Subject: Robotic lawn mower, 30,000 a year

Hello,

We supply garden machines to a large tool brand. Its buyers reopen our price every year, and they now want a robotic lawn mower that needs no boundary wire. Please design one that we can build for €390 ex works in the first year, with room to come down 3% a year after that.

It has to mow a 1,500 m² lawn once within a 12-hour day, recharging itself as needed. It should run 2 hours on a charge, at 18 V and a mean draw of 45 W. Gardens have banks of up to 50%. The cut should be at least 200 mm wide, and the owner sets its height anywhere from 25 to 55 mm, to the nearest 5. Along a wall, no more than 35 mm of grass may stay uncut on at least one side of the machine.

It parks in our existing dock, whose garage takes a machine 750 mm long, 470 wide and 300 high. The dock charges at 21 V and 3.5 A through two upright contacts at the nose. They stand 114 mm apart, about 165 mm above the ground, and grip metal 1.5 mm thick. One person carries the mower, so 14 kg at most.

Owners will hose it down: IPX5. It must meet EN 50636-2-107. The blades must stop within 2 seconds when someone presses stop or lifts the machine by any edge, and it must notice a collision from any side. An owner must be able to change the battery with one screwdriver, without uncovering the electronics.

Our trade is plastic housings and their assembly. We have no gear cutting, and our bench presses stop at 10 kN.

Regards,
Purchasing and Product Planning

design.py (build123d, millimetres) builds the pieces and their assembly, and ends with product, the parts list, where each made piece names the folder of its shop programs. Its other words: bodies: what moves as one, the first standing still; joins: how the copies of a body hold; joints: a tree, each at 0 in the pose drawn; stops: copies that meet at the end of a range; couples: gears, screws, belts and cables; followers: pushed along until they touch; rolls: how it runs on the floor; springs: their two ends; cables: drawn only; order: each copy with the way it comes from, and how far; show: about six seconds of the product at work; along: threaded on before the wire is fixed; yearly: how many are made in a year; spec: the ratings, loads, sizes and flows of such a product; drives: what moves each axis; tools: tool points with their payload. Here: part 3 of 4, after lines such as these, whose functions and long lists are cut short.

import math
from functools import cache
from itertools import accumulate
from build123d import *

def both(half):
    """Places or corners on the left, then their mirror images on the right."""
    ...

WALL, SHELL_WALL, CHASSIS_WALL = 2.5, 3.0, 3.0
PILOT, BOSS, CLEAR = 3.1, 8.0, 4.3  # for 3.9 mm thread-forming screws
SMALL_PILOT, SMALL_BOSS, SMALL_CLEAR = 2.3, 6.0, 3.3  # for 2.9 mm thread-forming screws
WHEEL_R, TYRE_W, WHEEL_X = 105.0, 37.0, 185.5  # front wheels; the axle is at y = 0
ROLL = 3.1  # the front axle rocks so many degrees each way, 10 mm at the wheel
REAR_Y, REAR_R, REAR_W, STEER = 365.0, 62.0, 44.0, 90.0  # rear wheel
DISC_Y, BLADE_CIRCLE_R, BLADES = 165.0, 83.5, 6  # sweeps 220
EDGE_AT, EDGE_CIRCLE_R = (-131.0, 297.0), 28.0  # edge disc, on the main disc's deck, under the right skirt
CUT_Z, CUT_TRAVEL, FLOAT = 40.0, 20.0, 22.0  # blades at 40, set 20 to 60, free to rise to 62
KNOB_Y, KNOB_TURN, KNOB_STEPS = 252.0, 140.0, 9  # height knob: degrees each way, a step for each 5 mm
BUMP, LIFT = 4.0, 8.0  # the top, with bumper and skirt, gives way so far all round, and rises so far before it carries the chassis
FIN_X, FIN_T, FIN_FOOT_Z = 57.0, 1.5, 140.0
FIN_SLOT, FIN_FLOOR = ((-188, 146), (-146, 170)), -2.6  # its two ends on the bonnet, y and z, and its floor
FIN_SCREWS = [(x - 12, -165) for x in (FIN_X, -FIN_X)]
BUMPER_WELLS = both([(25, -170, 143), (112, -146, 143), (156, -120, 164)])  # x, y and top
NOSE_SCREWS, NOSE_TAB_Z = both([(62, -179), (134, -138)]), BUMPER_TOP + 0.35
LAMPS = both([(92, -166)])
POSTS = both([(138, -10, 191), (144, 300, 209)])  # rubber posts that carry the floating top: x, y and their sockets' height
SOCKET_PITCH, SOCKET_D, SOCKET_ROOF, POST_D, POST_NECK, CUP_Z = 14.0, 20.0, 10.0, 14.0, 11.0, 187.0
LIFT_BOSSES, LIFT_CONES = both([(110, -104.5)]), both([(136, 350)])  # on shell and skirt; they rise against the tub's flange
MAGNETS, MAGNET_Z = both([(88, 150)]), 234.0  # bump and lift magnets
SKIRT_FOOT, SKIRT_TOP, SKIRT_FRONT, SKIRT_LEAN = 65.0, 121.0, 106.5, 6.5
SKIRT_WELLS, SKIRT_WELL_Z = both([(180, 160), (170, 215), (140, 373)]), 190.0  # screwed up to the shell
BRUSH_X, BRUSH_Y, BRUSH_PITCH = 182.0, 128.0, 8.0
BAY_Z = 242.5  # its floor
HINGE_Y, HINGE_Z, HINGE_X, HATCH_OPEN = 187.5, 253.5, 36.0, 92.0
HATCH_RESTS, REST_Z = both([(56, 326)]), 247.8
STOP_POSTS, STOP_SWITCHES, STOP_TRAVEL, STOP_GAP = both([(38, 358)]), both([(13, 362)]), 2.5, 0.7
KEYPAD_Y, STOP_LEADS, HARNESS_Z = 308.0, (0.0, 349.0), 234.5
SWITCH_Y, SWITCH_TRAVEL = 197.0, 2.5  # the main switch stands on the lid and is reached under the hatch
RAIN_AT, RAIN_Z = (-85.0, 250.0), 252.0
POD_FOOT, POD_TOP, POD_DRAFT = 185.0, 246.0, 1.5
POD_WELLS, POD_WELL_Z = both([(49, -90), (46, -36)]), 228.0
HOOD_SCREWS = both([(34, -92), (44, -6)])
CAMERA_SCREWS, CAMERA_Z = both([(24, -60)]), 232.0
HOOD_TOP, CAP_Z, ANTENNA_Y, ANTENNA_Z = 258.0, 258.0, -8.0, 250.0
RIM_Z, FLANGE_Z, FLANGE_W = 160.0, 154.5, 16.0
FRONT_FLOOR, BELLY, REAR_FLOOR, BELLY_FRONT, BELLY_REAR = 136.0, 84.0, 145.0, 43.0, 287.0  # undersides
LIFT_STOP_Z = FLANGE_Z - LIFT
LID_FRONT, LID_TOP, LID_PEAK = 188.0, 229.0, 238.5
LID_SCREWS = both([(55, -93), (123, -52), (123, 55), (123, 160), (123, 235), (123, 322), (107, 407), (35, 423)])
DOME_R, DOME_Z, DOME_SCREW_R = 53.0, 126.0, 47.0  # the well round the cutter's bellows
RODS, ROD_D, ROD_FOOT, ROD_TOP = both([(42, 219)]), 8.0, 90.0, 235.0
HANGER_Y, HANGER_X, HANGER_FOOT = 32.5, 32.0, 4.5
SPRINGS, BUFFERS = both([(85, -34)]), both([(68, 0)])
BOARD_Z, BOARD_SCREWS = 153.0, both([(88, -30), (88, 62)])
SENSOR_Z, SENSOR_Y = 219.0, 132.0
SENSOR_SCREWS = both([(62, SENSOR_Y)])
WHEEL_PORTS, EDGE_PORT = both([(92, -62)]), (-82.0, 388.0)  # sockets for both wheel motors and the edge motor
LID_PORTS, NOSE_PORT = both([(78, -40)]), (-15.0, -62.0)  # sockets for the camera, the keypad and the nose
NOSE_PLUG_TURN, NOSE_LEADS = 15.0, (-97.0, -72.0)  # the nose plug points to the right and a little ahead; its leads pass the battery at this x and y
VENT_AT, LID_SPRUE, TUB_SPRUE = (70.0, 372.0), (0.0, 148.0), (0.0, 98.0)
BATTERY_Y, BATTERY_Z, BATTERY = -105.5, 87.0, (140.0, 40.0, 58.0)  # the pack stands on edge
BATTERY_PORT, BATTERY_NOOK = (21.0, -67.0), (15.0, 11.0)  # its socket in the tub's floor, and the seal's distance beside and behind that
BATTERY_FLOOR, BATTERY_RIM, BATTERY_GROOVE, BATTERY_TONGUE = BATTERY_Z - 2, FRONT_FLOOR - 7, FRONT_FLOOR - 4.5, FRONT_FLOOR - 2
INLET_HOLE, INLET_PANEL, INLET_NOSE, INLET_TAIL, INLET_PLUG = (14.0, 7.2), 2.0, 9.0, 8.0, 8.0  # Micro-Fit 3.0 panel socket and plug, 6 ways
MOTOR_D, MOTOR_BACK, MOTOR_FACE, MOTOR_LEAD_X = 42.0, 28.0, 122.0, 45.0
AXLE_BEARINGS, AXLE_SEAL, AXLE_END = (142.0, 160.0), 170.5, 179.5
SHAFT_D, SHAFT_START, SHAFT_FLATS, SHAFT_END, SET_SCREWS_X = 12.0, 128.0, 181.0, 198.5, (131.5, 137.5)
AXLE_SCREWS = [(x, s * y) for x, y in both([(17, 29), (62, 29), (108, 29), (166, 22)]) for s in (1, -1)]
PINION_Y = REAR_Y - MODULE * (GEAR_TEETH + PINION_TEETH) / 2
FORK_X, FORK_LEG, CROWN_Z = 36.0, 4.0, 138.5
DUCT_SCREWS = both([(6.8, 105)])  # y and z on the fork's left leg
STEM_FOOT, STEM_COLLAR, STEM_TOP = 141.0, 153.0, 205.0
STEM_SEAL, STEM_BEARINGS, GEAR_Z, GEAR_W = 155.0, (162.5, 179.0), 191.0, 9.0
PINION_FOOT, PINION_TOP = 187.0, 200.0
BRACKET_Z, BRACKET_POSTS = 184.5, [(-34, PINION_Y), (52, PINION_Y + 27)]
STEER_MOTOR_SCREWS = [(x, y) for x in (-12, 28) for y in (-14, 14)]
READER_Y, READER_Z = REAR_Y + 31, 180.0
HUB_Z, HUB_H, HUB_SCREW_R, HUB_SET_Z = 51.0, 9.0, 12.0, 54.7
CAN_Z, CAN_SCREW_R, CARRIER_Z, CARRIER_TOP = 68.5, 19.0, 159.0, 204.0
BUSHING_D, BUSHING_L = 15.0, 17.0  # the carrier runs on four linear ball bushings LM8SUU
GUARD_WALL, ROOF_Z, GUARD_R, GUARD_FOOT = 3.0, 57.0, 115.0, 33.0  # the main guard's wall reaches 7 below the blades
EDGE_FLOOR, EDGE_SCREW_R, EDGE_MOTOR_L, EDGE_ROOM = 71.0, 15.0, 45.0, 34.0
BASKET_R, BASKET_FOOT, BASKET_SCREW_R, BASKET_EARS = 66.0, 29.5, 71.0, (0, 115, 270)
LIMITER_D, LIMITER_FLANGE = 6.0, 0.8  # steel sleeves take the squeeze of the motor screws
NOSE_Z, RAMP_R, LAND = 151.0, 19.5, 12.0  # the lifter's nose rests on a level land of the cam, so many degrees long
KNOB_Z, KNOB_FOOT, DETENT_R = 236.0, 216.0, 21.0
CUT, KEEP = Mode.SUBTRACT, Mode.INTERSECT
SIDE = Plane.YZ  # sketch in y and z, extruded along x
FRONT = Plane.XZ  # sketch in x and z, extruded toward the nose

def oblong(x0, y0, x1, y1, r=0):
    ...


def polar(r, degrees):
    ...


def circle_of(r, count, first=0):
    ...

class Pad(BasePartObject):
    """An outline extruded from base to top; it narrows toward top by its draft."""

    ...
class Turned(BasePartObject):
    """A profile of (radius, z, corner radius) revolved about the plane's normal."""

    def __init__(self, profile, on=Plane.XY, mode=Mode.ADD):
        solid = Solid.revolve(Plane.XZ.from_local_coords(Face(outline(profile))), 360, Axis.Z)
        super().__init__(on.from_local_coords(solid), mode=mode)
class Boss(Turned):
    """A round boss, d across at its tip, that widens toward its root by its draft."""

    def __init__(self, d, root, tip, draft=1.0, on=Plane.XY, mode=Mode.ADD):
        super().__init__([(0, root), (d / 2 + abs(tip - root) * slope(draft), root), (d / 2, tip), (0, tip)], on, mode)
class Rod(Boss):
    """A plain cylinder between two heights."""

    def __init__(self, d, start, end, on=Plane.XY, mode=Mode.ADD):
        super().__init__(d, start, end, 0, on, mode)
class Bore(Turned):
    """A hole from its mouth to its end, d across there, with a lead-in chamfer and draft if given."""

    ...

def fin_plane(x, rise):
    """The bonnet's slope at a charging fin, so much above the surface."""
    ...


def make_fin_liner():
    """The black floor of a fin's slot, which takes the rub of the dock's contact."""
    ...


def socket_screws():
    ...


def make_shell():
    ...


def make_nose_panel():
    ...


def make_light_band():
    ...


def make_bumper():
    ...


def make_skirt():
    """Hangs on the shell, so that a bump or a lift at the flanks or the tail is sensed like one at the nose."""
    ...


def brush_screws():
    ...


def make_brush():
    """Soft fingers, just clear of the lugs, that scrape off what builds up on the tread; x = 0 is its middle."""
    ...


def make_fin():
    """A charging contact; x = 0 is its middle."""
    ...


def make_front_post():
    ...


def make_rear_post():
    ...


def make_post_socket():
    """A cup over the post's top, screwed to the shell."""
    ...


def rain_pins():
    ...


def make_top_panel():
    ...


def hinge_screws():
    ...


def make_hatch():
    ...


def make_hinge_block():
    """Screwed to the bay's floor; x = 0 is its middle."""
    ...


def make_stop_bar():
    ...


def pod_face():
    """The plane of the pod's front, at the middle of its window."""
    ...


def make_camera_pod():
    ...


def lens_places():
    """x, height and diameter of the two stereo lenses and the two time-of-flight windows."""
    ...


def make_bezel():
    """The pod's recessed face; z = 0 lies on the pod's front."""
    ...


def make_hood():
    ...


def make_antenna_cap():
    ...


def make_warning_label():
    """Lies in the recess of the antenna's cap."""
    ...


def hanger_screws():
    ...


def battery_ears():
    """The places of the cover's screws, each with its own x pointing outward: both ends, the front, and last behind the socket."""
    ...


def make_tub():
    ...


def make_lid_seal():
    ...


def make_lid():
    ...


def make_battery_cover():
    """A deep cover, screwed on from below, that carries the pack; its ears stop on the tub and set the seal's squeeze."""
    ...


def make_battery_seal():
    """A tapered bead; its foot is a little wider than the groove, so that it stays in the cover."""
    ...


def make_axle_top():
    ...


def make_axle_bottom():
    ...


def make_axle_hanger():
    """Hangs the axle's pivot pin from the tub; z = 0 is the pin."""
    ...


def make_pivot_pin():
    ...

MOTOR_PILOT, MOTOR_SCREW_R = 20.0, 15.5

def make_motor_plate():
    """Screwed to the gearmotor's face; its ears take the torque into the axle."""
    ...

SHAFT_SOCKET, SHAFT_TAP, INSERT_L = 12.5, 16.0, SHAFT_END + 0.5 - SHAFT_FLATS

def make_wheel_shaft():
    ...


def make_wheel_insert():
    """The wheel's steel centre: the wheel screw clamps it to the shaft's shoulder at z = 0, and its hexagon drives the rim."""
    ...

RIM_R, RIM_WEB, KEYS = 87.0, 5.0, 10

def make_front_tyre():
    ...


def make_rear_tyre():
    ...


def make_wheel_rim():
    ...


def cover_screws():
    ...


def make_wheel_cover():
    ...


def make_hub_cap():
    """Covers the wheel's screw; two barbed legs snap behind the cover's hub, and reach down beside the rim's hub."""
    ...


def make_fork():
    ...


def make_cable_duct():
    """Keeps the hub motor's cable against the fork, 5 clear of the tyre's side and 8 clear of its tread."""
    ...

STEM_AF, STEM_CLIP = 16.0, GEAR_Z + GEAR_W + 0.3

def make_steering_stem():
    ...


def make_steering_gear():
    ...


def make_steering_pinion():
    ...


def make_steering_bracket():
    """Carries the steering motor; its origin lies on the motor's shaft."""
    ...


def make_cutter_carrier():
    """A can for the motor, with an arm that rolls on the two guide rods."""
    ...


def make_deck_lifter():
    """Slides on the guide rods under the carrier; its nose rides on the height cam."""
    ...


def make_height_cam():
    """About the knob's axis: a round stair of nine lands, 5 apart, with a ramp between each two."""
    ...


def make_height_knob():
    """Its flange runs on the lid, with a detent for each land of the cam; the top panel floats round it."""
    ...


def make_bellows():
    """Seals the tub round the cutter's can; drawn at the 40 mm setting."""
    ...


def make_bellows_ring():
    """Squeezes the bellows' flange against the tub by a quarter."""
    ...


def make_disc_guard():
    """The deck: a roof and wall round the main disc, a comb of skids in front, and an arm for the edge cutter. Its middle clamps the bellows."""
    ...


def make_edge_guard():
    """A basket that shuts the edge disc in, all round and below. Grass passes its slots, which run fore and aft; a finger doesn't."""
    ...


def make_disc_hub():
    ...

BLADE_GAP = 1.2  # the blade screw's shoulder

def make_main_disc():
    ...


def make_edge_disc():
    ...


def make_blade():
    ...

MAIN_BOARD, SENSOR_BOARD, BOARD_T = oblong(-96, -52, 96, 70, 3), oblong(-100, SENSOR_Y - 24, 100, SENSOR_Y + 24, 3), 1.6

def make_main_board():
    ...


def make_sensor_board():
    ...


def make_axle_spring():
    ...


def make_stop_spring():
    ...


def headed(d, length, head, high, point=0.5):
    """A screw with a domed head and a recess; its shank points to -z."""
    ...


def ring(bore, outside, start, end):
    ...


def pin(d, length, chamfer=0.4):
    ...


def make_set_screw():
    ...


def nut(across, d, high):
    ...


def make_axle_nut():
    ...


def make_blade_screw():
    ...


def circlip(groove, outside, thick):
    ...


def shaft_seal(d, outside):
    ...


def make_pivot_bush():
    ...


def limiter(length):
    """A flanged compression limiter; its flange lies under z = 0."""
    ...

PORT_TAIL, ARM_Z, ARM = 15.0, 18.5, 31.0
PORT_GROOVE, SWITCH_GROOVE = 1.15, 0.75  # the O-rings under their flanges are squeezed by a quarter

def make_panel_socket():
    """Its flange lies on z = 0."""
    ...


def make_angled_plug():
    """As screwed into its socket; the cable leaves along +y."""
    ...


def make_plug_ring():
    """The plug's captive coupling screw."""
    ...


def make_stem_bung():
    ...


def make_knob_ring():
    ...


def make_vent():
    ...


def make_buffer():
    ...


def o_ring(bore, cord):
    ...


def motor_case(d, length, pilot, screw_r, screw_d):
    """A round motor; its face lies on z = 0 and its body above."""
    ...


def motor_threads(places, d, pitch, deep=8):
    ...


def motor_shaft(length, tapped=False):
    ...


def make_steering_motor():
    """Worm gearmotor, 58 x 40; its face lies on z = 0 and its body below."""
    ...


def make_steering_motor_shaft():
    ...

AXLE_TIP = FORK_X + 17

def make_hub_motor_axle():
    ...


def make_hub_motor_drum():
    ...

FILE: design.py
def make_encoder_ring():
    z = STEM_BEARINGS[1] + 7
    with BuildPart() as magnet:
        Turned([(10.03, z), (11.8, z), (11.8, z + 1), (22, z + 1), (22, GEAR_Z - 0.5), (13, GEAR_Z - 0.5), (13, GEAR_Z), (10.03, GEAR_Z)])
    return magnet.part


def make_encoder_reader():
    with BuildPart() as reader:
        Pad(oblong(-13, -4, 13, 4, 2), 0, 2.5, 0)
        Pad(oblong(-5, -8.5, 5, 4), 0, 10, 0)
        with Locations((9, 0), (-9, 0)):
            Bore(SMALL_CLEAR, 0, 2.5)
    return reader.part


def block(x, y, z, r=1.0):
    """A plain box that stands on z = 0."""
    with BuildPart() as part:
        Pad(oblong(-x / 2, -y / 2, x / 2, y / 2, r), 0, z, 0)
    return part.part


def make_battery():
    """Ten 18650 cells in two layers with their protection board, in a case."""
    x, y, z = BATTERY
    with BuildPart() as pack:
        Pad(oblong(-y / 2, 0, y / 2, z, 6), -x / 2, x / 2, 0, on=SIDE)
    return pack.part


def make_battery_socket():
    """Pushed through the tub's floor from inside, until two spring ears catch under it at z = 0."""
    x = INLET_HOLE[0] / 2
    ear = [(4.5, 0.5 - INLET_NOSE), (5.2, 0.5 - INLET_NOSE), (x + 0.5, -1), (x + 0.5, -0.15), (x - 0.1, -0.15), (x - 0.1, 1.5), (x - 0.8, 1.5),
           (x - 0.8, -2), (4.5, 1.5 - INLET_NOSE)]
    with BuildPart() as socket:
        Pad(oblong(-5, -3.5, 5, 3.5), -INLET_NOSE, INLET_TAIL, 0)
        Pad(oblong(-x - 1.5, -2, x + 1.5, 2), INLET_PANEL, INLET_PANEL + 1.5, 0)
        for s in (1, -1):
            Pad([(s * u, z) for u, z in ear], -2, 2, 0, on=FRONT)
        Pad([(3, -8), (3.5, -8), (4.2, -6.2), (4.2, -5.5), (3, -5.5)], -1.5, 1.5, 0, on=SIDE)  # the catch for the plug's latch
        Pad(oblong(-4.2, -2.7, 4.2, 2.7), -INLET_NOSE, -2, 0, mode=CUT)
    return socket.part


def make_battery_plug():
    """On the pack's lead, as latched in its socket."""
    end = -INLET_NOSE - INLET_PLUG
    with BuildPart() as plug:
        Pad(oblong(-5, -3.5, 5, 3.5), end, -INLET_NOSE, 0)
        Pad(oblong(-4.1, -2.6, 4.1, 2.6), -INLET_NOSE, -2.5, 0)
        Pad([(3, end + 2), (4.6, end + 2), (4.6, end), (5.5, end), (5.5, -3), (4.6, -3), (3.6, -4.7), (3.6, -5.35), (4.6, -5.35), (4.6, end + 3.5),
             (3, end + 3.5)], -1.5, 1.5, 0, on=SIDE)
    return plug.part


def make_camera():
    """Stereo and time-of-flight camera with the RTK receiver and a finned heat spreader."""
    face, y = pod_face(), CAMERA_SCREWS[0][1]
    with BuildPart() as camera:
        Pad(oblong(-41, -101, 41, y - 6, 3), 204, 238, 0)
        Pad(oblong(-30, y - 8, 30, y + 5, 2), CAMERA_Z - 2.5, CAMERA_Z, 0)
        for x in range(-16, 1, 4):
            Pad(oblong(x - 0.6, y - 8, x + 0.6, y + 8), 206, CAMERA_Z - 2, 0)
        for x, z, d in lens_places():
            Rod(d - 3, -10, -18, on=face.shift_origin(face.from_local_coords((x, z, 0))))
        with Locations(CAMERA_SCREWS):
            Bore(SMALL_CLEAR, CAMERA_Z, CAMERA_Z - 2.5)
    return camera.part


def make_keypad():
    """The harness and the rain plug's lead are potted in the stub on its back; the stop switches plug into it."""
    with BuildPart() as keypad:
        Rod(16, 0, HARNESS_Z - 3.5 - BAY_Z)
        Pad(oblong(-3.5, 2, 3.5, 14), HARNESS_Z - 2 - BAY_Z, HARNESS_Z + 2 - BAY_Z, 0, mode=CUT)
        Pad(oblong(-46, -21, 46, 14, 4), 0, 2, 0)
        Pad(oblong(-22, -18, 22, -2, 1), 2, 3.2, 0)
        with GridLocations(17, 0, 5, 1), Locations((0, 6.5)):
            Boss(8, 2, 2.8, 30)
    return keypad.part


def make_rain_plug():
    """Pushed on to both pins; z = 0 is its top."""
    with BuildPart() as plug:
        Pad(oblong(-3, -7, 3, 7, 2), 0, -6, 0)
        with Locations([(0, y - RAIN_AT[1]) for x, y in rain_pins()]):
            Bore(3, 0, -4)
    return plug.part


SWITCH_TAIL = 28.0


def make_main_switch():
    """Its flange lies on z = 0."""
    with BuildPart() as case:
        Turned([(0, -SWITCH_TAIL), (8.5, -SWITCH_TAIL), (8.5, -14), (9.5, -13), (9.5, 0), (11.5, 0), (11.5, 1.2), (10.5, 2), (0, 2)])
        Turned(oblong(9.5, 0, 10.85, SWITCH_GROOVE), mode=CUT)
        Bore(15.1, 2, -SWITCH_TRAVEL - 1)
    return case.part


def make_switch_case():
    with BuildPart() as case:
        add(block(13, 6, 7, 0))
        Bore(2.6, 7, 1.5)
    return case.part


def make_detent_body():
    with BuildPart() as body:
        Rod(8, 0, -9)
        Bore(6.6, 0, -6.5)
    return body.part


def make_detent_ball():
    with BuildPart() as ball:
        Sphere(3.25)
    return ball.part


def make_lamp():
    with BuildPart() as lamp:
        Pad(oblong(-6, -10, 6, 5, 1), 0, 2.5, 0)
        Pad(oblong(-6, -10, 6, -5, 1), 0, 20, 0)
        Bore(CLEAR, 0, 2.5)
    return lamp.part


def make_ring_terminal():
    with BuildPart() as terminal:
        Pad(oblong(-4, -4, 4, 8, 3.5), 0, -0.8, 0)
        Rod(3.6, -7, -16, on=FRONT.shift_origin((0, 0, -1.8)))
        Bore(CLEAR, 0, -0.8)
    return terminal.part


# ---- Plugs on the boards, each with its x and y
MOTOR_PLUGS = {"left wheel": (70, 12), "right wheel": (-70, 12), "edge disc": (-62, 60), "rear wheel": (-35, 60), "main disc": (35, 60),
               "steering": (62, 60)}
POWER_PLUGS = {"battery": (42, 26), "switch": (22, 14), "charge": (-42, 14)}
SIGNAL_PLUGS = {"camera": (8, -16), "sensors": (-85, 40), "encoder": (85, 40)}
SENSOR_PLUGS = {"link": (-40, SENSOR_Y - 16), "top": (-78, SENSOR_Y - 16)}
PLUG_H, SIGNAL_PLUG_H, VISION_AT = 17.3, 8.0, (36, -28)  # header and plug, mated

UP, DOWN, LEFT, RIGHT, FORE, AFT = (0, 0, 1), (0, 0, -1), (1, 0, 0), (-1, 0, 0), (0, -1, 0), (0, 1, 0)


def at(x, y, z, up=UP, x_dir=None):
    """A place whose own z points along up."""
    return Plane((x, y, z), x_dir or ((0, 1, 0) if up[0] else (1, 0, 0)), up).location


def outboard(side, x, x_dir=AFT):
    """A place on the front axle's line, whose own z points outboard."""
    return at(side * x, 0, WHEEL_R, (side, 0, 0), x_dir)


def inboard(side, x):
    return at(side * x, 0, WHEEL_R, (-side, 0, 0), AFT)


SIDES = (1, -1)
CUTTERS = [(0, DISC_Y), EDGE_AT]
BLADE_PLACES = [(0, DISC_Y, BLADE_CIRCLE_R, 360 * k / BLADES) for k in range(BLADES)] + [(*EDGE_AT, EDGE_CIRCLE_R, turn) for turn in (0, 180)]
BLADE_PIVOTS = [(x + polar(r, turn)[0], y + polar(r, turn)[1], turn) for x, y, r, turn in BLADE_PLACES]
BLADE_Z = CUT_Z - 0.2
DETENT_BALL_Z = KNOB_Z - 1.75
PORTS = [*(at(x, y, LID_FRONT) for x, y in LID_PORTS), at(*NOSE_PORT, FRONT_FLOOR, DOWN, (*polar(1, NOSE_PLUG_TURN - 90), 0))]
MOTOR_PORTS = [*(at(x, y, FRONT_FLOOR, DOWN, way) for (x, y), way in zip(WHEEL_PORTS, (FORE, AFT))), at(*EDGE_PORT, REAR_FLOOR, DOWN)]
KEY_WAYS = (FORE, RIGHT)  # from where a key reaches each disc hub's set screw
MOTOR_SEATS = [(x, DISC_Y + y, CAN_Z - GUARD_WALL) for x, y in circle_of(CAN_SCREW_R, 4, 45)]
EDGE_SEATS = [(EDGE_AT[0] + x, EDGE_AT[1] + y, EDGE_FLOOR - GUARD_WALL) for x, y in circle_of(EDGE_SCREW_R, 4, 45)]
LEG_FACE = FORK_X + FORK_LEG + 1.2  # the fork's tapered leg, at the duct's screws

if __name__ == "__main__":
    screw, long_screw, small_screw = headed(3.9, 13, 7.4, 3.24, 3.1), headed(3.9, 16, 7.4, 3.24, 3.1), headed(2.9, 9.5, 5.5, 2.41, 2.3)
    m3x8, m5x12, (m4x8, m4x10, m4x12) = headed(3, 8, 5.7, 1.65, 0.4), headed(5, 12, 9.5, 2.75, 0.6), (headed(4, n, 7.6, 2.2) for n in (8, 10, 12))
    set_screw = make_set_screw()
    brush, fin, socket, hinge_block = make_brush(), make_fin(), make_post_socket(), make_hinge_block()
    hanger, motor_plate, wheel_shaft, wheel_insert = make_axle_hanger(), make_motor_plate(), make_wheel_shaft(), make_wheel_insert()
    rim, front_tyre, cover, cap = make_wheel_rim(), make_front_tyre(), make_wheel_cover(), make_hub_cap()
    hub, blade, blade_screw, axle_spring, stop_spring = make_disc_hub(), make_blade(), make_blade_screw(), make_axle_spring(), make_stop_spring()
    wheel_motor = motor_case(MOTOR_D, MOTOR_FACE - MOTOR_BACK, MOTOR_PILOT, MOTOR_SCREW_R, 3)
    face, deck, steer = pod_face().location, at(0, DISC_Y, 0), at(0, REAR_Y, 0)
    rear_axle, board_top = at(0, REAR_Y, REAR_R, LEFT, UP), BOARD_Z + BOARD_T
    assembly = Compound(children=[
        # chassis
        Location() * make_tub(),  # Tub-1
        Location() * make_lid(),  # Lid-1
        Location() * make_lid_seal(),  # Lid seal-1
        *[at(x, y, RIM_Z + CHASSIS_WALL) * screw for x, y in LID_SCREWS],  # Lid screw
        *[port * make_panel_socket() for port in PORTS],  # Panel socket
        *[port * make_angled_plug() for port in PORTS],  # Angled plug
        *[port * make_plug_ring() for port in PORTS],  # Plug ring
        *[port * make_panel_socket() for port in MOTOR_PORTS],  # Motor socket
        *[port * make_angled_plug() for port in MOTOR_PORTS],  # Lead plug
        *[port * make_plug_ring() for port in MOTOR_PORTS],  # Lead plug ring
        *[port * at(0, 0, -CHASSIS_WALL, DOWN) * nut(19, 16, 3) for port in PORTS + MOTOR_PORTS],  # Socket nut
        *[port * at(0, 0, PORT_GROOVE / 2) * o_ring(16, 1.5) for port in PORTS + MOTOR_PORTS],  # Socket seal
        at(0, SWITCH_Y, LID_PEAK) * make_main_switch(),  # Main switch-1
        at(0, SWITCH_Y, LID_PEAK - 1) * pin(15, 6, 0.8),  # Switch button-1
        at(0, SWITCH_Y, LID_PEAK - CHASSIS_WALL, DOWN) * nut(22, 19, 3),  # Switch nut-1
        at(0, SWITCH_Y, LID_PEAK + SWITCH_GROOVE / 2) * o_ring(19, 1),  # Switch seal-1
        at(*VENT_AT, REAR_FLOOR) * make_vent(),  # Vent-1
        at(0, BATTERY_Y, BATTERY_Z) * make_battery(),  # Battery-1
        at(*BATTERY_PORT, FRONT_FLOOR) * make_battery_socket(),  # Battery socket-1
        at(*BATTERY_PORT, FRONT_FLOOR) * make_battery_plug(),  # Battery plug-1
        at(0, BATTERY_Y, BATTERY_FLOOR) * block(120, 14, 3),  # Battery pad-1
        Location() * make_battery_cover(),  # Battery cover-1
        Location() * make_battery_seal(),  # Battery seal-1
        *[ear * at(0, 0, BATTERY_RIM, DOWN) * long_screw for ear in battery_ears()],  # Battery screw
        at(0, 0, BOARD_Z) * make_main_board(),  # Main board-1
        at(0, 0, SENSOR_Z, DOWN, RIGHT) * make_sensor_board(),  # Sensor board-1
        *[at(x, y, board_top) * small_screw for x, y in BOARD_SCREWS],  # Board screw
        *[at(x, y, SENSOR_Z - BOARD_T, DOWN) * small_screw for x, y in SENSOR_SCREWS],  # Board screw
        *[at(x, y, board_top) * block(16, 8, PLUG_H) for x, y in MOTOR_PLUGS.values()],  # Motor plug
        *[at(x, y, board_top) * block(13, 8, PLUG_H) for x, y in POWER_PLUGS.values()],  # Power plug
        *[at(x, y, board_top) * block(18, 5, SIGNAL_PLUG_H) for x, y in SIGNAL_PLUGS.values()],  # Signal plug
        *[at(x, y, SENSOR_Z - BOARD_T, DOWN) * block(18, 5, SIGNAL_PLUG_H) for x, y in SENSOR_PLUGS.values()],  # Signal plug
        at(*VISION_AT, board_top) * block(34, 40, 12),  # Vision computer-1
        # shell, nose and skirt
        Location() * make_shell(),  # Shell-1
        Location() * make_nose_panel(),  # Nose panel-1
        Location() * make_light_band(),  # Light band-1
        Location() * make_bumper(),  # Bumper-1
        *[at(x, y, NOSE_TAB_Z + WALL + 0.05) * screw for x, y in NOSE_SCREWS],  # Nose screw
        *[at(x, y, NOSE_TAB_Z) * make_lamp() for x, y in LAMPS],  # Lamp
        *[at(x, y, NOSE_TAB_Z + WALL) * screw for x, y in LAMPS],  # Lamp screw
        *[at(x, y, z - WALL, DOWN) * screw for x, y, z in BUMPER_WELLS],  # Bumper screw
        *[at(s * FIN_X, 0, 0) * fin for s in SIDES],  # Charging fin
        *[fin_plane(s * FIN_X, FIN_FLOOR).location * make_fin_liner() for s in SIDES],  # Fin liner
        *[at(x, y, FIN_FOOT_Z) * make_ring_terminal() for x, y in FIN_SCREWS],  # Ring terminal
        *[at(x, y, FIN_FOOT_Z - 0.8, DOWN) * screw for x, y in FIN_SCREWS],  # Fin screw
        *[at(x, y, 0) * make_front_post() for x, y, z in POSTS if y < DISC_Y],  # Front post
        *[at(x, y, 0) * make_rear_post() for x, y, z in POSTS if y > DISC_Y],  # Rear post
        *[at(*place) * socket for place in POSTS],  # Post socket
        *[at(*place, DOWN) * small_screw for place in socket_screws()],  # Socket screw
        *[at(x, y, MAGNET_Z) * pin(10, 5, 0.15) for x, y in MAGNETS],  # Magnet
        Location() * make_skirt(),  # Skirt-1
        *[at(x, y, SKIRT_WELL_Z - WALL, DOWN) * screw for x, y in SKIRT_WELLS],  # Skirt screw
        *[at(x, y, LIFT_STOP_Z, DOWN) * ring(4.3, 25, 0, 1.5) for x, y in LIFT_BOSSES],  # Lift washer
        *[at(x, y, LIFT_STOP_Z - 1.5, DOWN) * screw for x, y in LIFT_BOSSES],  # Lift screw
        *[at(s * BRUSH_X, 0, 0) * brush for s in SIDES],  # Brush
        *[at(x, y, SKIRT_TOP + 4) * screw for x, y in brush_screws()],  # Brush screw
        # top panel
        Location() * make_top_panel(),  # Top panel-1
        Location() * make_hatch(),  # Hatch-1
        *[at(x, y, z) * pin(5, 2, 0.15) for z in (REST_Z + 0.7, REST_Z - 2.7) for x, y in HATCH_RESTS],  # Hatch magnet
        *[at(s * HINGE_X, 0, 0) * hinge_block for s in SIDES],  # Hinge block
        *[at(s * (HINGE_X + 6), HINGE_Y, HINGE_Z, (-s, 0, 0)) * pin(3, 12) for s in SIDES],  # Hinge pin
        *[at(x, y, BAY_Z - WALL, DOWN) * small_screw for x, y in hinge_screws()],  # Hinge screw
        at(0, KEYPAD_Y, BAY_Z) * make_keypad(),  # Keypad-1
        Location() * make_stop_bar(),  # Stop bar-1
        *[at(x, y, BAY_Z) * stop_spring for x, y in STOP_POSTS],  # Stop spring
        *[at(x, y, BAY_Z - WALL, DOWN) * ring(3.2, 9, 0, 0.8) for x, y in STOP_POSTS],  # Stop washer
        *[at(x, y, BAY_Z - WALL - 0.8, DOWN) * small_screw for x, y in STOP_POSTS],  # Stop screw
        *[at(x, y, BAY_Z) * make_switch_case() for x, y in STOP_SWITCHES],  # Stop switch
        *[at(x, y, BAY_Z + 4) * pin(2.5, 6) for x, y in STOP_SWITCHES],  # Switch plunger
        *[at(x, y, RAIN_Z - 6) * pin(3, 10) for x, y in rain_pins()],  # Rain pin
        at(*RAIN_AT, RAIN_Z - WALL) * make_rain_plug(),  # Rain plug-1
        at(0, KEYPAD_Y + 8, HARNESS_Z - 2) * block(7.06, 12, 4, 0),  # Stop plug-1
        # camera pod
        Location() * make_camera_pod(),  # Camera pod-1
        face * make_bezel(),  # Bezel-1
        *[face * at(x, z, -8) * pin(d, 1, 0.1) for x, z, d in lens_places() if d > 10],  # Lens window
        *[face * at(x, z, -8) * pin(d, 1, 0.1) for x, z, d in lens_places() if d < 10],  # Range window
        Location() * make_camera(),  # Camera-1
        *[at(x, y, CAMERA_Z - WALL, DOWN) * small_screw for x, y in CAMERA_SCREWS],  # Camera screw
        *[at(x, y, POD_WELL_Z - WALL, DOWN) * small_screw for x, y in POD_WELLS],  # Pod screw
        Location() * make_hood(),  # Hood-1
        *[at(x, y, POD_TOP - WALL, DOWN) * small_screw for x, y in HOOD_SCREWS],  # Hood screw
        at(0, ANTENNA_Y + 2, ANTENNA_Z) * block(42, 42, 7, 4),  # Antenna-1
        Location() * make_antenna_cap(),  # Antenna cap-1
        Location() * make_warning_label(),  # Warning label-1
        # front axle and wheels
        at(0, 0, WHEEL_R) * make_axle_top(),  # Axle top-1
        at(0, 0, WHEEL_R) * make_axle_bottom(),  # Axle bottom-1
        *[at(x, y, WHEEL_R - 3.5, DOWN) * screw for x, y in AXLE_SCREWS],  # Axle screw
        at(0, 0, WHEEL_R, AFT) * make_pivot_pin(),  # Pivot pin-1
        *[at(0, s * HANGER_Y, WHEEL_R, UP, (s, 0, 0)) * hanger for s in SIDES],  # Axle hanger
        *[at(0, s * (HANGER_Y - 7.5), WHEEL_R, (0, s, 0)) * make_pivot_bush() for s in SIDES],  # Pivot bush
        *[at(x, y, FRONT_FLOOR - HANGER_FOOT - 0.05, DOWN) * long_screw for x, y in hanger_screws()],  # Hanger screw
        *[at(x, y, WHEEL_R + 3) * axle_spring for x, y in SPRINGS],  # Axle spring
        *[at(x, y, FRONT_FLOOR) * make_buffer() for x, y in BUFFERS],  # Buffer
        *[inboard(s, MOTOR_FACE) * wheel_motor for s in SIDES],  # Wheel motor
        *[inboard(s, MOTOR_FACE) * motor_shaft(18) for s in SIDES],  # Wheel motor shaft
        *[outboard(s, MOTOR_FACE) * motor_plate for s in SIDES],  # Motor plate
        *[outboard(s, MOTOR_FACE + 2) * at(x, y, 0) * m3x8 for s in SIDES for x, y in circle_of(MOTOR_SCREW_R, 4, 45)],  # Motor plate screw
        *[outboard(s, 0) * wheel_shaft for s in SIDES],  # Wheel shaft
        *[at(s * x, 8.5, WHEEL_R, AFT) * set_screw for s in SIDES for x in SET_SCREWS_X],  # Shaft set screw
        *[outboard(s, x) * ring(12, 17.1, 0, 8) for s in SIDES for x in AXLE_BEARINGS],  # Wheel bearing inner
        *[outboard(s, x) * ring(17.3, 28, 0, 8) for s in SIDES for x in AXLE_BEARINGS],  # Wheel bearing outer
        *[outboard(s, AXLE_BEARINGS[1] + 8.05) * circlip(11.5, 16, 1) for s in SIDES],  # Wheel circlip
        *[inboard(s, AXLE_SEAL + 7) * shaft_seal(12, 22) for s in SIDES],  # Wheel seal
        *[outboard(s, WHEEL_X) * rim for s in SIDES],  # Wheel rim
        *[inboard(s, SHAFT_FLATS) * wheel_insert for s in SIDES],  # Wheel insert
        *[outboard(s, WHEEL_X) * front_tyre for s in SIDES],  # Front tyre
        *[outboard(s, WHEEL_X) * cover for s in SIDES],  # Wheel cover
        *[outboard(s, WHEEL_X) * at(x, y, RIM_WEB, DOWN) * small_screw for s in SIDES for x, y in cover_screws()],  # Cover screw
        *[outboard(s, SHAFT_FLATS + INSERT_L) * ring(5.3, 20, 0, 1.5) for s in SIDES],  # Wheel washer
        *[outboard(s, SHAFT_FLATS + INSERT_L + 1.5) * m5x12 for s in SIDES],  # Wheel screw
        *[outboard(s, WHEEL_X) * cap for s in SIDES],  # Hub cap
        # steering and rear wheel
        steer * make_fork(),  # Fork-1
        steer * make_cable_duct(),  # Cable duct-1
        *[at(LEG_FACE, REAR_Y + y, z, LEFT) * headed(2.9, 13, 5.5, 2.41, 2.3) for y, z in DUCT_SCREWS],  # Duct screw
        steer * make_steering_stem(),  # Steering stem-1
        at(0, REAR_Y, STEM_SEAL) * shaft_seal(22, 35),  # Stem seal-1
        *[at(0, REAR_Y, z) * ring(20, 23.8, 0, 7) for z in STEM_BEARINGS],  # Stem bearing inner
        *[at(0, REAR_Y, z) * ring(24, 32, 0, 7) for z in STEM_BEARINGS],  # Stem bearing outer
        *[at(0, REAR_Y, z) * ring(31.98, 34, 0, 7) for z in STEM_BEARINGS],  # Tolerance ring
        at(0, REAR_Y, STEM_TOP) * make_stem_bung(),  # Stem bung-1
        steer * make_encoder_ring(),  # Encoder ring-1
        at(0, READER_Y, READER_Z) * make_encoder_reader(),  # Encoder reader-1
        *[at(x, y, READER_Z + WALL) * small_screw for x, y in both([(9, READER_Y)])],  # Reader screw
        steer * make_steering_gear(),  # Steering gear-1
        at(0, REAR_Y, STEM_CLIP + 0.05) * circlip(19, 25, 1.2),  # Stem circlip-1
        at(0, PINION_Y, BRACKET_Z) * make_steering_bracket(),  # Steering bracket-1
        at(0, PINION_Y, BRACKET_Z) * make_steering_motor(),  # Steering motor-1
        at(0, PINION_Y, BRACKET_Z) * make_steering_motor_shaft(),  # Steering motor shaft-1
        at(0, PINION_Y, 0) * make_steering_pinion(),  # Steering pinion-1
        at(0, PINION_Y, PINION_TOP + 0.25) * circlip(7.6, 10.6, 0.8),  # Pinion circlip-1
        *[at(x, PINION_Y + y, BRACKET_Z + 2) * m4x8 for x, y in STEER_MOTOR_SCREWS],  # Steering motor screw
        *[at(x, y, BRACKET_Z + 2) * screw for x, y in BRACKET_POSTS],  # Bracket screw
        rear_axle * make_hub_motor_axle(),  # Hub motor axle-1
        rear_axle * make_hub_motor_drum(),  # Hub motor drum-1
        rear_axle * make_rear_tyre(),  # Rear tyre-1
        *[at(s * (FORK_X + FORK_LEG), REAR_Y, REAR_R, (s, 0, 0)) * make_axle_nut() for s in SIDES],  # Axle nut
        # cutters and height setting
        *[at(x, y, ROD_FOOT) * pin(ROD_D, ROD_TOP - ROD_FOOT, 0.8) for x, y in RODS],  # Guide rod
        at(0, KNOB_Y, 0) * make_height_cam(),  # Height cam-1
        at(0, KNOB_Y, 0) * make_height_knob(),  # Height knob-1
        at(0, KNOB_Y, KNOB_Z - 1.5) * o_ring(14, 2),  # Knob seal-1
        at(0, KNOB_Y, KNOB_FOOT - 0.05) * make_knob_ring(),  # Knob ring-1
        at(0, KNOB_Y + DETENT_R, KNOB_Z - 0.2) * make_detent_body(),  # Detent body-1
        at(0, KNOB_Y + DETENT_R, DETENT_BALL_Z) * make_detent_ball(),  # Detent ball-1
        deck * make_deck_lifter(),  # Deck lifter-1
        deck * make_cutter_carrier(),  # Cutter carrier-1
        *[at(x, y, z) * ring(ROD_D + 0.02, BUSHING_D, 0, BUSHING_L) for z in (CARRIER_Z, CARRIER_TOP - BUSHING_L) for x, y in RODS],  # Linear bushing
        at(0, DISC_Y, CAN_Z + 2.425) * o_ring(48, 1.5),  # Motor seal-1
        at(0, DISC_Y, CAN_Z + 3) * motor_case(57, 62, 22, CAN_SCREW_R, 4),  # Cutter motor-1
        at(0, DISC_Y, CAN_Z + 3, UP, KEY_WAYS[0]) * motor_shaft(CAN_Z + 3 - HUB_Z, True),  # Cutter motor shaft-1
        deck * make_bellows(),  # Bellows-1
        deck * make_bellows_ring(),  # Bellows ring-1
        *[at(x, DISC_Y + y, DOME_Z - 3, DOWN) * small_screw for x, y in circle_of(DOME_SCREW_R, 4, 45)],  # Bellows screw
        deck * make_disc_guard(),  # Disc guard-1
        *[at(*seat) * limiter(GUARD_WALL + 3) for seat in MOTOR_SEATS],  # Cutter motor limiter
        *[at(x, y, z - LIMITER_FLANGE, DOWN) * m4x12 for x, y, z in MOTOR_SEATS],  # Cutter motor screw
        at(*EDGE_AT, EDGE_FLOOR) * motor_case(42, EDGE_MOTOR_L, 16, EDGE_SCREW_R, 4),  # Edge motor-1
        at(*EDGE_AT, EDGE_FLOOR, UP, KEY_WAYS[1]) * motor_shaft(EDGE_FLOOR - HUB_Z, True),  # Edge motor shaft-1
        *[at(*seat) * limiter(GUARD_WALL) for seat in EDGE_SEATS],  # Edge motor limiter
        *[at(x, y, z - LIMITER_FLANGE, DOWN) * m4x10 for x, y, z in EDGE_SEATS],  # Edge motor screw
        at(*EDGE_AT, 0) * make_edge_guard(),  # Edge guard-1
        *[at(*EDGE_AT, ROOF_Z - GUARD_WALL) * at(*polar(BASKET_SCREW_R, turn), 0, DOWN) * screw for turn in BASKET_EARS],  # Edge guard screw
        *[at(x, y, 0, UP, way) * hub for (x, y), way in zip(CUTTERS, KEY_WAYS)],  # Disc hub
        *[at(x + 8.5 * way[0], y + 8.5 * way[1], HUB_SET_Z, way) * set_screw for (x, y), way in zip(CUTTERS, KEY_WAYS)],  # Hub set screw
        *[at(x, y, HUB_Z - 3, DOWN) * m4x10 for x, y in CUTTERS],  # Hub screw
        deck * make_main_disc(),  # Main disc-1
        at(*EDGE_AT, 0) * make_edge_disc(),  # Edge disc-1
        *[at(x + u, y + v, HUB_Z - 3, DOWN) * m4x12 for x, y in CUTTERS for u, v in circle_of(HUB_SCREW_R, 4, 45)],  # Disc screw
        *[at(x, y, BLADE_Z + BLADE_GAP, DOWN) * ring(4, 5, -6, 0) for x, y, turn in BLADE_PIVOTS],  # Blade insert
        *[at(x, y, BLADE_Z, UP, (*polar(1, turn), 0)) * blade for x, y, turn in BLADE_PIVOTS],  # Blade
        *[at(x, y, BLADE_Z, DOWN) * blade_screw for x, y, turn in BLADE_PIVOTS],  # Blade screw
    ])


# ---- The product
def copies(name, *numbers):
    return [f"{name}-{n}" for n in numbers]


def upto(name, last, first=1):
    return copies(name, *range(first, last + 1))


def put(names, way=None, travel=60):
    """One step of assembly: what is put, and the side that it comes from."""
    step = {"put": [names] if isinstance(names, str) else names}
    return step | {"from": list(way), "travel": travel} if way else step


def group(name, *steps):
    return {"group": name, "steps": list(steps)}


def made(name, material, finish):
    return {name: {"folder": name.lower().replace(" ", "_"), "material": material, "finish": finish}}


def bought(names, what, **more):
    return {name: {"bought": what, **more} for name in names.split(", ")}


def unit(what, parts, material="steel"):
    """A bought unit that moves: each part's name, grams, finish and tapped holes."""
    return {name: {"bought": what, "material": material, "grams": grams, "finish": finish} | ({"threads": threads} if threads else {})
            for name, grams, finish, threads in parts}


def thread(male, d, pitch, start, end):
    return {"male": male, "d": d, "pitch": pitch, "from": [0, 0, start], "to": [0, 0, end]}


SILVER, BLACK, GLOSS, GREY, STEEL = "#c2c2c6 paint", "#303032 plastic", "#18181a plastic", "#47484b plastic", "stainless steel"
SPRING_STEEL, M12_PLUG = "stainless spring steel 301", "moulded right-angle plug M12 A, 8 pins, 30 V, 2 A, IP67"
M12_MOTOR_PLUG = "moulded right-angle hybrid plug M12 Y, 4 pins of 6 A and 4 for signals, 30 V, IP67"
PIECES = {}
for name, material, finish in [
    ("Shell", "ASA", SILVER), ("Nose panel", "ASA", SILVER), ("Hood", "ASA", SILVER), ("Light band", "PC", "#f2f2f6 plastic"),
    ("Bumper", "PP", BLACK), ("Skirt", "PP", BLACK), ("Brush", "TPU", "#f0501e plastic"), ("Charging fin", "brass C260", "nickel"),
    ("Front post", "rubber EPDM", "black rubber"), ("Rear post", "rubber EPDM", "black rubber"),
    ("Fin liner", "ASA", BLACK), ("Post socket", "acetal (POM)", BLACK), ("Top panel", "ASA", "#262628 plastic"),
    ("Hatch", "PC", GLOSS), ("Hinge block", "acetal (POM)", BLACK), ("Stop bar", "ASA", "#dc2023 plastic"), ("Camera pod", "ASA", GLOSS),
    ("Bezel", "ASA", GLOSS), ("Antenna cap", "PC", BLACK), ("Tub", "PP-GF30", BLACK), ("Lid", "PP-GF30", BLACK),
    ("Lid seal", "silicone", "#dfe3e6 rubber"), ("Battery cover", "PP-GF30", BLACK), ("Battery seal", "silicone", "#dfe3e6 rubber"),
    ("Axle top", "PA6-GF30", BLACK),
    ("Axle bottom", "PA6-GF30", BLACK), ("Axle hanger", "PA6-GF30", BLACK), ("Motor plate", "galvanised steel DX51D", "zinc steel"),
    ("Pivot pin", "stainless steel 303", STEEL), ("Wheel shaft", "stainless steel 303", STEEL),
    ("Wheel rim", "PP-GF30", GLOSS), ("Wheel insert", "sintered stainless steel", STEEL), ("Front tyre", "rubber NR", "black rubber"),
    ("Wheel cover", "ASA", GREY), ("Hub cap", "ASA", GREY), ("Fork", "aluminium A380", "black paint"),
    ("Steering stem", "stainless steel 303", STEEL), ("Steering gear", "acetal (POM)", "white plastic"),
    ("Steering pinion", "PA6-GF30", BLACK), ("Cable duct", "PA6-GF30", BLACK),
    ("Steering bracket", "galvanised steel DX51D", "zinc steel"), ("Rear tyre", "rubber NR", "black rubber"),
    ("Cutter carrier", "PA6-GF30", BLACK), ("Deck lifter", "PA6-GF30", BLACK), ("Height cam", "acetal (POM)", "white plastic"),
    ("Height knob", "ASA", GREY), ("Bellows", "rubber EPDM", "black rubber"), ("Bellows ring", "PA6-GF30", BLACK),
    ("Disc guard", "PA6-GF30", BLACK), ("Edge guard", "PA6-GF30", BLACK), ("Disc hub", "aluminium 6061-T6", "aluminium"), ("Main disc", "PA6-GF30", BLACK),
    ("Edge disc", "PA6-GF30", BLACK),
    ("Blade", "stainless steel 420", STEEL), ("Main board", "FR4", "green plastic"), ("Sensor board", "FR4", "green plastic"),
    ("Axle spring", "stainless steel 304", STEEL), ("Stop spring", "stainless steel 304", STEEL),
]:
    PIECES |= made(name, material, finish)

# Every machine screw and set screw is fitted with medium thread-locking compound.
for entries in [
    bought("Nose screw, Lamp screw, Bumper screw, Fin screw, Skirt screw, Brush screw, Lid screw, Axle screw, Bracket screw, "
           "Lift screw, Edge guard screw", "TAPPING 3.9x13", finish=STEEL),
    bought("Hanger screw, Battery screw", "TAPPING 3.9x16", finish=STEEL), bought("Duct screw", "TAPPING 2.9x13", finish=STEEL),
    bought("Board screw, Socket screw, Hinge screw, Stop screw, Camera screw, Pod screw, Hood screw, Cover screw, Reader screw, Bellows screw",
           "TAPPING 2.9x9.5", finish=STEEL),
    bought("Motor plate screw", "ISO7380 M3x8", finish=STEEL), bought("Steering motor screw", "ISO7380 M4x8", finish=STEEL),
    bought("Cutter motor screw, Disc screw", "ISO7380 M4x12", finish=STEEL), bought("Edge motor screw, Hub screw", "ISO7380 M4x10", finish=STEEL),
    bought("Shaft set screw, Hub set screw", "ISO4026 M4x5", finish=STEEL), bought("Axle nut", "ISO7040 M10", finish=STEEL),
    bought("Blade insert", "INSERT M4x6"),
    bought("Wheel screw", "ISO7380 M5x12", finish=STEEL),
    bought("Blade screw", "mower blade shoulder screw M4, shoulder 5.5 x 1.2, hexagon socket, with thread-locking patch",
           material="stainless steel 304", finish=STEEL, grams=1.9, threads=[thread(True, 4, 0.7, -BLADE_GAP, -BLADE_GAP - 5.5)]),
    bought("Stop washer", "large washer ISO 7093 M3, 3.2 x 9 x 0.8", material="stainless steel 304", finish=STEEL, grams=0.35),
    bought("Wheel washer", "penny washer 5.3 x 20 x 1.5", material="stainless steel 304", finish=STEEL, grams=3.5),
    bought("Lift washer", "penny washer 4.3 x 25 x 1.5", material="stainless steel 304", finish=STEEL, grams=5.6),
    bought("Cutter motor limiter", "flanged compression limiter for M4, 6 x 6 long", material="stainless steel 304", finish=STEEL, grams=1),
    bought("Edge motor limiter", "flanged compression limiter for M4, 6 x 3 long", material="stainless steel 304", finish=STEEL, grams=0.6),
    bought("Linear bushing", "sealed linear ball bushing LM8SUU, 8 x 15 x 17", material="steel", finish="steel", grams=11),
    bought("Hinge pin", "centre-grooved pin ISO 8742 3 x 12", material="stainless steel 304", finish=STEEL, grams=0.65),
    bought("Rain pin", "grooved pin ISO 8740 3 x 10", material="stainless steel 316", finish=STEEL, grams=0.55),
    bought("Guide rod", "hardened and ground stainless guide rod 8 h6 x 145", material="stainless steel 420", finish=STEEL, grams=57),
    unit("ball bearing 6001-2RS, 12 x 28 x 8", [("Wheel bearing inner", 7, "steel", None), ("Wheel bearing outer", 15, "steel", None)]),
    unit("ball bearing 6804-2RS, 20 x 32 x 7", [("Stem bearing inner", 6, "steel", None), ("Stem bearing outer", 12, "steel", None)]),
    bought("Wheel circlip", "external circlip DIN 471 12 x 1", material=SPRING_STEEL, finish=STEEL, grams=0.5, flexible=True),
    bought("Stem circlip", "external circlip DIN 471 20 x 1.2", material=SPRING_STEEL, finish=STEEL, grams=1.3),
    bought("Pinion circlip", "external circlip DIN 471 8 x 0.8", material=SPRING_STEEL, finish=STEEL, grams=0.16, flexible=True),
    bought("Knob ring", "toothed push-on retaining ring for a 14 mm shaft, 20.5 x 0.3", material=SPRING_STEEL, finish=STEEL, grams=0.4),
    bought("Tolerance ring", "corrugated spring tolerance ring for a 32 mm bearing, 34 x 7", material=SPRING_STEEL, finish=STEEL, grams=1.2),
    bought("Wheel seal", "rotary shaft seal 12 x 22 x 7, type A, nbr", material="rubber", finish="black rubber", grams=4),
    bought("Stem seal", "rotary shaft seal 22 x 35 x 7, type A, nbr", material="rubber", finish="black rubber", grams=9),
    bought("Pivot bush", "PTFE-lined collar bush, bore 10, outside 12, 9 long", material="steel", finish="bronze", grams=3),
    bought("Motor socket", "sealed M12 hybrid socket, Y-coded, with pigtail, 4 pins of 6 A and 4 for signals, 30 V, IP67",
           material="brass, nickel plated", finish="nickel", grams=21, threads=[thread(True, 16, 1.5, 0, -PORT_TAIL), thread(False, 12, 1, 4, -5.5)]),
    bought("Lead plug", M12_MOTOR_PLUG, material="TPU", finish="black plastic", grams=6),
    bought("Lead plug ring", M12_MOTOR_PLUG, material="brass, nickel plated", finish="nickel", grams=7, threads=[thread(True, 12, 1, 4, -4.5)]),
    bought("Panel socket", "sealed M12 socket with pigtail, 8 pins, 30 V, 2 A, IP67", material="brass, nickel plated", finish="nickel",
           grams=21, threads=[thread(True, 16, 1.5, 0, -PORT_TAIL), thread(False, 12, 1, 4, -5.5)]),
    bought("Socket nut", "panel nut M16 x 1.5, 19 across flats", material="brass, nickel plated", finish="nickel", grams=2.8,
           threads=[thread(False, 16, 1.5, 0, 3)]),
    bought("Angled plug", M12_PLUG, material="TPU", finish="black plastic", grams=6),
    bought("Plug ring", M12_PLUG, material="brass, nickel plated", finish="nickel", grams=7, threads=[thread(True, 12, 1, 4, -4.5)]),
    bought("Switch nut", "panel nut M19 x 1, 22 across flats", material="brass, nickel plated", finish="nickel", grams=3.4,
           threads=[thread(False, 19, 1, 0, 3)]),
    bought("Stop plug", "sealed miniature plug, 2 ways, 2 A, IP67", material="PBT", finish="black plastic", grams=0.5),
    bought("Rain plug", "sealed push-on plug for two 3 mm pins", material="TPU", finish="black plastic", grams=0.6),
    bought("Stem bung", "rubber sealing insert for an 11 mm bore and a 4 mm cable", material="rubber EPDM", finish="black rubber", grams=1.3),
    bought("Vent", "snap-in breather vent with PTFE membrane for a 12 mm hole", material="TPE", finish="grey plastic", grams=1.5),
    bought("Buffer", "push-in rubber buffer 10 x 3, stem 5", material="rubber", finish="black rubber", grams=0.4),
    bought("Socket seal", "ORING 16x1.5"), bought("Switch seal", "ORING 19x1"),
    bought("Knob seal", "ORING 14x2"), bought("Motor seal", "ORING 48x1.5"), bought("Magnet", "MAGNET 10x5"), bought("Hatch magnet", "MAGNET 5x2"),
    bought("Battery", "lithium-ion battery pack 18 V 5 Ah, 5S2P 18650, with protection board, fuse and thermistor", material="ABS",
           finish="#4a66c8 plastic", grams=620),
    bought("Battery pad", "self-adhesive EPDM foam strip 120 x 14 x 3", material="foam", finish="black rubber", grams=1),
    bought("Battery socket", "keyed snap-in panel socket with pigtail, Micro-Fit 3.0, 6 ways, 8.5 A", material="PA6", finish="black plastic", grams=2),
    bought("Battery plug", "keyed latching plug, Micro-Fit 3.0, 6 ways, 8.5 A", material="PA6", finish="black plastic", grams=1.5),
    bought("Motor plug", "keyed latching plug and header, Micro-Fit 3.0, 8 ways, 8.5 A", material="PA6", finish="white plastic", grams=3),
    bought("Power plug", "keyed latching plug and header, Micro-Fit 3.0, 6 ways, 8.5 A", material="PA6", finish="white plastic", grams=2.5),
    bought("Signal plug", "keyed plug and header, JST PH, 8 ways, 2 A", material="PA6", finish="white plastic", grams=0.8),
    bought("Lamp", "sealed LED module 5 V 1 W", material="PC", finish="white plastic", grams=3),
    bought("Ring terminal", "crimp ring terminal M4, 1 mm2", material="copper", finish="tin", grams=0.7),
    bought("Keypad", "sealed membrane keypad with LCD, five keys, 3.3 V 0.2 W", material="PET", finish="dark grey plastic", grams=18),
    bought("Camera", "sealed stereo and time-of-flight camera module with RTK receiver, IP65, 5 V 2.5 W", material="aluminium",
           finish="black anodised aluminium", grams=130),
    bought("Vision computer", "vision computer module with 4G and Wi-Fi radios and heat sink, 34 x 40 x 12, 5 V 4 W", material="aluminium",
           finish="black anodised aluminium", grams=28),
    bought("Antenna", "RTK patch antenna 42 x 42 x 7", material="ceramic", finish="#d8c9a8 plastic", grams=42),
    bought("Warning label", "self-adhesive outdoor polyester label 82 x 78 x 0.3, printed without metal: keep hands and children away while it runs",
           material="PET", finish="#f5c400 plastic", grams=2.6),
    bought("Lens window", "coated glass window 16 x 1", material="glass", finish="#77797e plastic", grams=0.5),
    bought("Range window", "coated glass window 9 x 1", material="glass", finish="clear", grams=0.2),
    unit("brushless planetary gear motor 42 mm, 18 V 25 W, 71:1, 45 rpm, 3 N m, Hall sensors, sealed to IP65",
         [("Wheel motor", 620, "aluminium", motor_threads(circle_of(MOTOR_SCREW_R, 4, 45), 3, 0.5)), ("Wheel motor shaft", 10, "steel", None)]),
    unit("brushless motor 57 mm, 18 V 60 W, 2800 rpm, 0.2 N m, Hall sensors, 608 bearings, shaft sealed to IP65",
         [("Cutter motor", 660, "aluminium", motor_threads(circle_of(CAN_SCREW_R, 4, 45), 4, 0.7)),
          ("Cutter motor shaft", 10, "steel", [thread(False, 4, 0.7, HUB_Z - CAN_Z - 3, HUB_Z - CAN_Z + 7)])]),
    unit("brushless motor 42 mm, 18 V 25 W, 3500 rpm, 0.07 N m, Hall sensors, sealed to IP65",
         [("Edge motor", 280, "aluminium", motor_threads(circle_of(EDGE_SCREW_R, 4, 45), 4, 0.7)),
          ("Edge motor shaft", 10, "steel", [thread(False, 4, 0.7, HUB_Z - EDGE_FLOOR, HUB_Z - EDGE_FLOOR + 10)])]),
    unit("brushless worm gear motor 58 x 40, 18 V 10 W, 45 rpm, 0.9 N m",
         [("Steering motor", 345, "zinc", motor_threads(STEER_MOTOR_SCREWS, 4, 0.7, -8)), ("Steering motor shaft", 9, "steel", None)]),
    unit("brushless geared hub motor 100 mm, 18 V 25 W, 70 rpm, 2.5 N m, Hall sensors, sealed to IP65",
         [("Hub motor axle", 480, "steel", [thread(True, 10, 1.5, s * FORK_X, s * AXLE_TIP) for s in SIDES]),
          ("Hub motor drum", 340, "black paint", None)]),
    unit("absolute magnetic encoder, ring 44 bore 20 and reader, 14 bit", [("Encoder ring", 22, "blackened steel", None),
                                                                           ("Encoder reader", 4, "black plastic", None)]),
    unit("sealed microswitch 13 x 6 x 7, 2 A, normally closed, with leads", [("Stop switch", 1.5, "black plastic", None),
                                                                             ("Switch plunger", 0.1, "red plastic", None)], "PBT"),
    unit("latching push switch 19 mm, 24 V 20 A, sealed to IP67, with leads",
         [("Main switch", 22, STEEL, [thread(True, 19, 1, 0, -13)]), ("Switch button", 3, STEEL, None)], "stainless steel 304"),
    unit("plain ball plunger 8 x 9, stainless, ball 6.5, stroke 1.9, 8 to 18 N",
         [("Detent body", 1.6, STEEL, None), ("Detent ball", 1.1, STEEL, None)], "stainless steel 303"),
]:
    PIECES |= entries
PIECES["Wheel shaft"]["threads"] = [thread(False, 5, 0.8, SHAFT_END, SHAFT_END - 12)]


def wheel_body(n):
    return [*(f"{name}-{n}" for name in ("Wheel motor shaft", "Wheel shaft", "Wheel circlip", "Wheel rim", "Wheel insert", "Front tyre",
                                         "Wheel cover", "Wheel washer", "Wheel screw", "Hub cap")),
            *upto("Shaft set screw", 2 * n, 2 * n - 1), *upto("Wheel bearing inner", 2 * n, 2 * n - 1), *upto("Cover screw", 5 * n, 5 * n - 4)]


TOP_PIECES = {
    "Shell": 1, "Nose panel": 1, "Light band": 1, "Bumper": 1, "Nose screw": 4, "Lamp": 2, "Lamp screw": 2, "Bumper screw": 6, "Charging fin": 2,
    "Fin liner": 2, "Ring terminal": 2, "Fin screw": 2, "Post socket": 4, "Socket screw": 8, "Magnet": 2, "Lift washer": 2, "Lift screw": 2,
    "Skirt": 1, "Skirt screw": 6, "Brush": 2, "Brush screw": 4, "Top panel": 1, "Hinge block": 2, "Hinge pin": 2, "Hinge screw": 2, "Keypad": 1,
    "Stop spring": 2, "Stop switch": 2, "Stop plug": 1, "Rain pin": 2, "Rain plug": 1, "Camera pod": 1, "Bezel": 1, "Lens window": 2,
    "Range window": 2, "Camera": 1, "Camera screw": 2, "Pod screw": 4, "Hood": 1, "Hood screw": 4, "Antenna": 1, "Antenna cap": 1,
    "Warning label": 1}
BODIES = {
    "chassis": ["Tub-1"],
    "top": [*(copy for name, count in TOP_PIECES.items() for copy in upto(name, count)), *copies("Hatch magnet", 3, 4)],
    "axle": ["Axle top-1", "Axle bottom-1", "Pivot pin-1", *upto("Axle screw", len(AXLE_SCREWS)), *upto("Wheel motor", 2), *upto("Motor plate", 2),
             *upto("Motor plate screw", 8), *upto("Wheel bearing outer", 4), *upto("Wheel seal", 2)],
    "left wheel": wheel_body(1),
    "right wheel": wheel_body(2),
    "fork": ["Fork-1", "Steering stem-1", *upto("Stem bearing inner", 2), "Encoder ring-1", "Steering gear-1", "Stem circlip-1", "Hub motor axle-1",
             "Stem bung-1", *upto("Axle nut", 2), "Cable duct-1", *upto("Duct screw", 2)],
    "pinion": ["Steering motor shaft-1", "Steering pinion-1", "Pinion circlip-1"],
    "rear wheel": ["Hub motor drum-1", "Rear tyre-1"],
    "knob": ["Height knob-1", "Height cam-1", "Knob ring-1"],
    "detent": ["Detent ball-1"],
    "lifter": ["Deck lifter-1"],
    "deck": ["Cutter carrier-1", "Cutter motor-1", "Motor seal-1", "Disc guard-1", "Edge motor-1", "Edge guard-1", *upto("Edge guard screw", 3),
             *(copy for name in ("Linear bushing", "Cutter motor limiter", "Cutter motor screw", "Edge motor limiter", "Edge motor screw")
               for copy in upto(name, 4))],
    "main disc": ["Cutter motor shaft-1", "Disc hub-1", "Hub set screw-1", "Hub screw-1", "Main disc-1", *upto("Disc screw", 4),
                  *upto("Blade insert", BLADES), *upto("Blade screw", BLADES)],
    "edge disc": ["Edge motor shaft-1", "Disc hub-2", "Hub set screw-2", "Hub screw-2", "Edge disc-1", *upto("Disc screw", 8, 5),
                  *copies("Blade insert", 7, 8), *copies("Blade screw", 7, 8)],
    **{f"blade {n}": [f"Blade-{n}"] for n in range(1, len(BLADE_PIVOTS) + 1)},
    "hatch": ["Hatch-1", *upto("Hatch magnet", 2)],
    "stop bar": ["Stop bar-1", *upto("Stop washer", 2), *upto("Stop screw", 2)],
    "button": ["Switch button-1"],
    "plunger 1": ["Switch plunger-1"],
    "plunger 2": ["Switch plunger-2"],
}


def joint(name, kind, on, moves, place, axis, span=None, **more):
    return {"name": name, "type": kind, "on": on, "moves": moves, "at": list(place),
            "axis": list(axis)} | ({"range": list(span)} if span else {}) | more


JOINTS = [
    joint("axle roll", "hinge", "chassis", "axle", (0, 0, WHEEL_R), AFT, (-ROLL, ROLL), lifted=True),
    joint("left wheel", "hinge", "axle", "left wheel", (WHEEL_X, 0, WHEEL_R), LEFT),
    joint("right wheel", "hinge", "axle", "right wheel", (-WHEEL_X, 0, WHEEL_R), LEFT),
    joint("steering", "hinge", "chassis", "fork", (0, REAR_Y, GEAR_Z), UP, (-STEER, STEER)),
    joint("steering motor", "hinge", "chassis", "pinion", (0, PINION_Y, GEAR_Z), UP),
    joint("rear wheel", "hinge", "fork", "rear wheel", (0, REAR_Y, REAR_R), LEFT),
    joint("height knob", "hinge", "chassis", "knob", (0, KNOB_Y, KNOB_Z), UP, (-KNOB_TURN, KNOB_TURN), holds_by=["Detent ball-1", "Height knob-1"]),
    joint("detent", "slide", "chassis", "detent", (0, KNOB_Y + DETENT_R, DETENT_BALL_Z), DOWN, (0, 1.55)),
    joint("cutting height", "slide", "chassis", "lifter", (0, RODS[0][1], NOSE_Z), UP, (-CUT_TRAVEL, CUT_TRAVEL)),
    # The deck tops out at a cut of 62: this range is that of the 40 setting, and is 42 at the lowest and 2 at the highest
    joint("deck float", "slide", "lifter", "deck", (0, RODS[0][1], CARRIER_Z), UP, (0, FLOAT), holds_by="load"),
    joint("main disc", "hinge", "deck", "main disc", (0, DISC_Y, HUB_Z), UP),
    joint("edge disc", "hinge", "deck", "edge disc", (*EDGE_AT, HUB_Z), UP),
    *(joint(f"blade {n}", "hinge", "main disc" if n <= BLADES else "edge disc", f"blade {n}", (x, y, CUT_Z), UP)
      for n, (x, y, turn) in enumerate(BLADE_PIVOTS, 1)),
    # The top also gives way sideways on its rubber posts
    joint("lift", "slide", "chassis", "top", (0, DISC_Y, CUP_Z), UP, (0, LIFT), holds_by="hand"),
    joint("main switch", "slide", "chassis", "button", (0, SWITCH_Y, LID_PEAK), DOWN, (0, SWITCH_TRAVEL), holds_by=["Switch button-1", "Main switch-1"]),
    # Magnets hold the hatch shut, and a hand holds it open
    joint("hatch", "hinge", "top", "hatch", (0, HINGE_Y, HINGE_Z), LEFT, (0, HATCH_OPEN), holds_by="hand"),
    joint("stop", "slide", "top", "stop bar", (0, STOP_POSTS[0][1], BAY_Z), DOWN, (0, STOP_TRAVEL)),
    *(joint(f"stop switch {n}", "slide", "top", f"plunger {n}", (x, y, BAY_Z + 7), DOWN, (0, STOP_TRAVEL - STOP_GAP))
      for n, (x, y) in enumerate(STOP_SWITCHES, 1)),
]


def joined(how, firsts, *seconds):
    """Each of the first copies is joined to each of the others."""
    return [[a, b, how] for a in ([firsts] if isinstance(firsts, str) else firsts) for b in seconds]


def paired(how, first, second, count):
    return [[f"{first}-{n}", f"{second}-{n}", how] for n in range(1, count + 1)]


POST_NAMES = ["Front post-1", "Rear post-1", "Rear post-2", "Front post-2"]
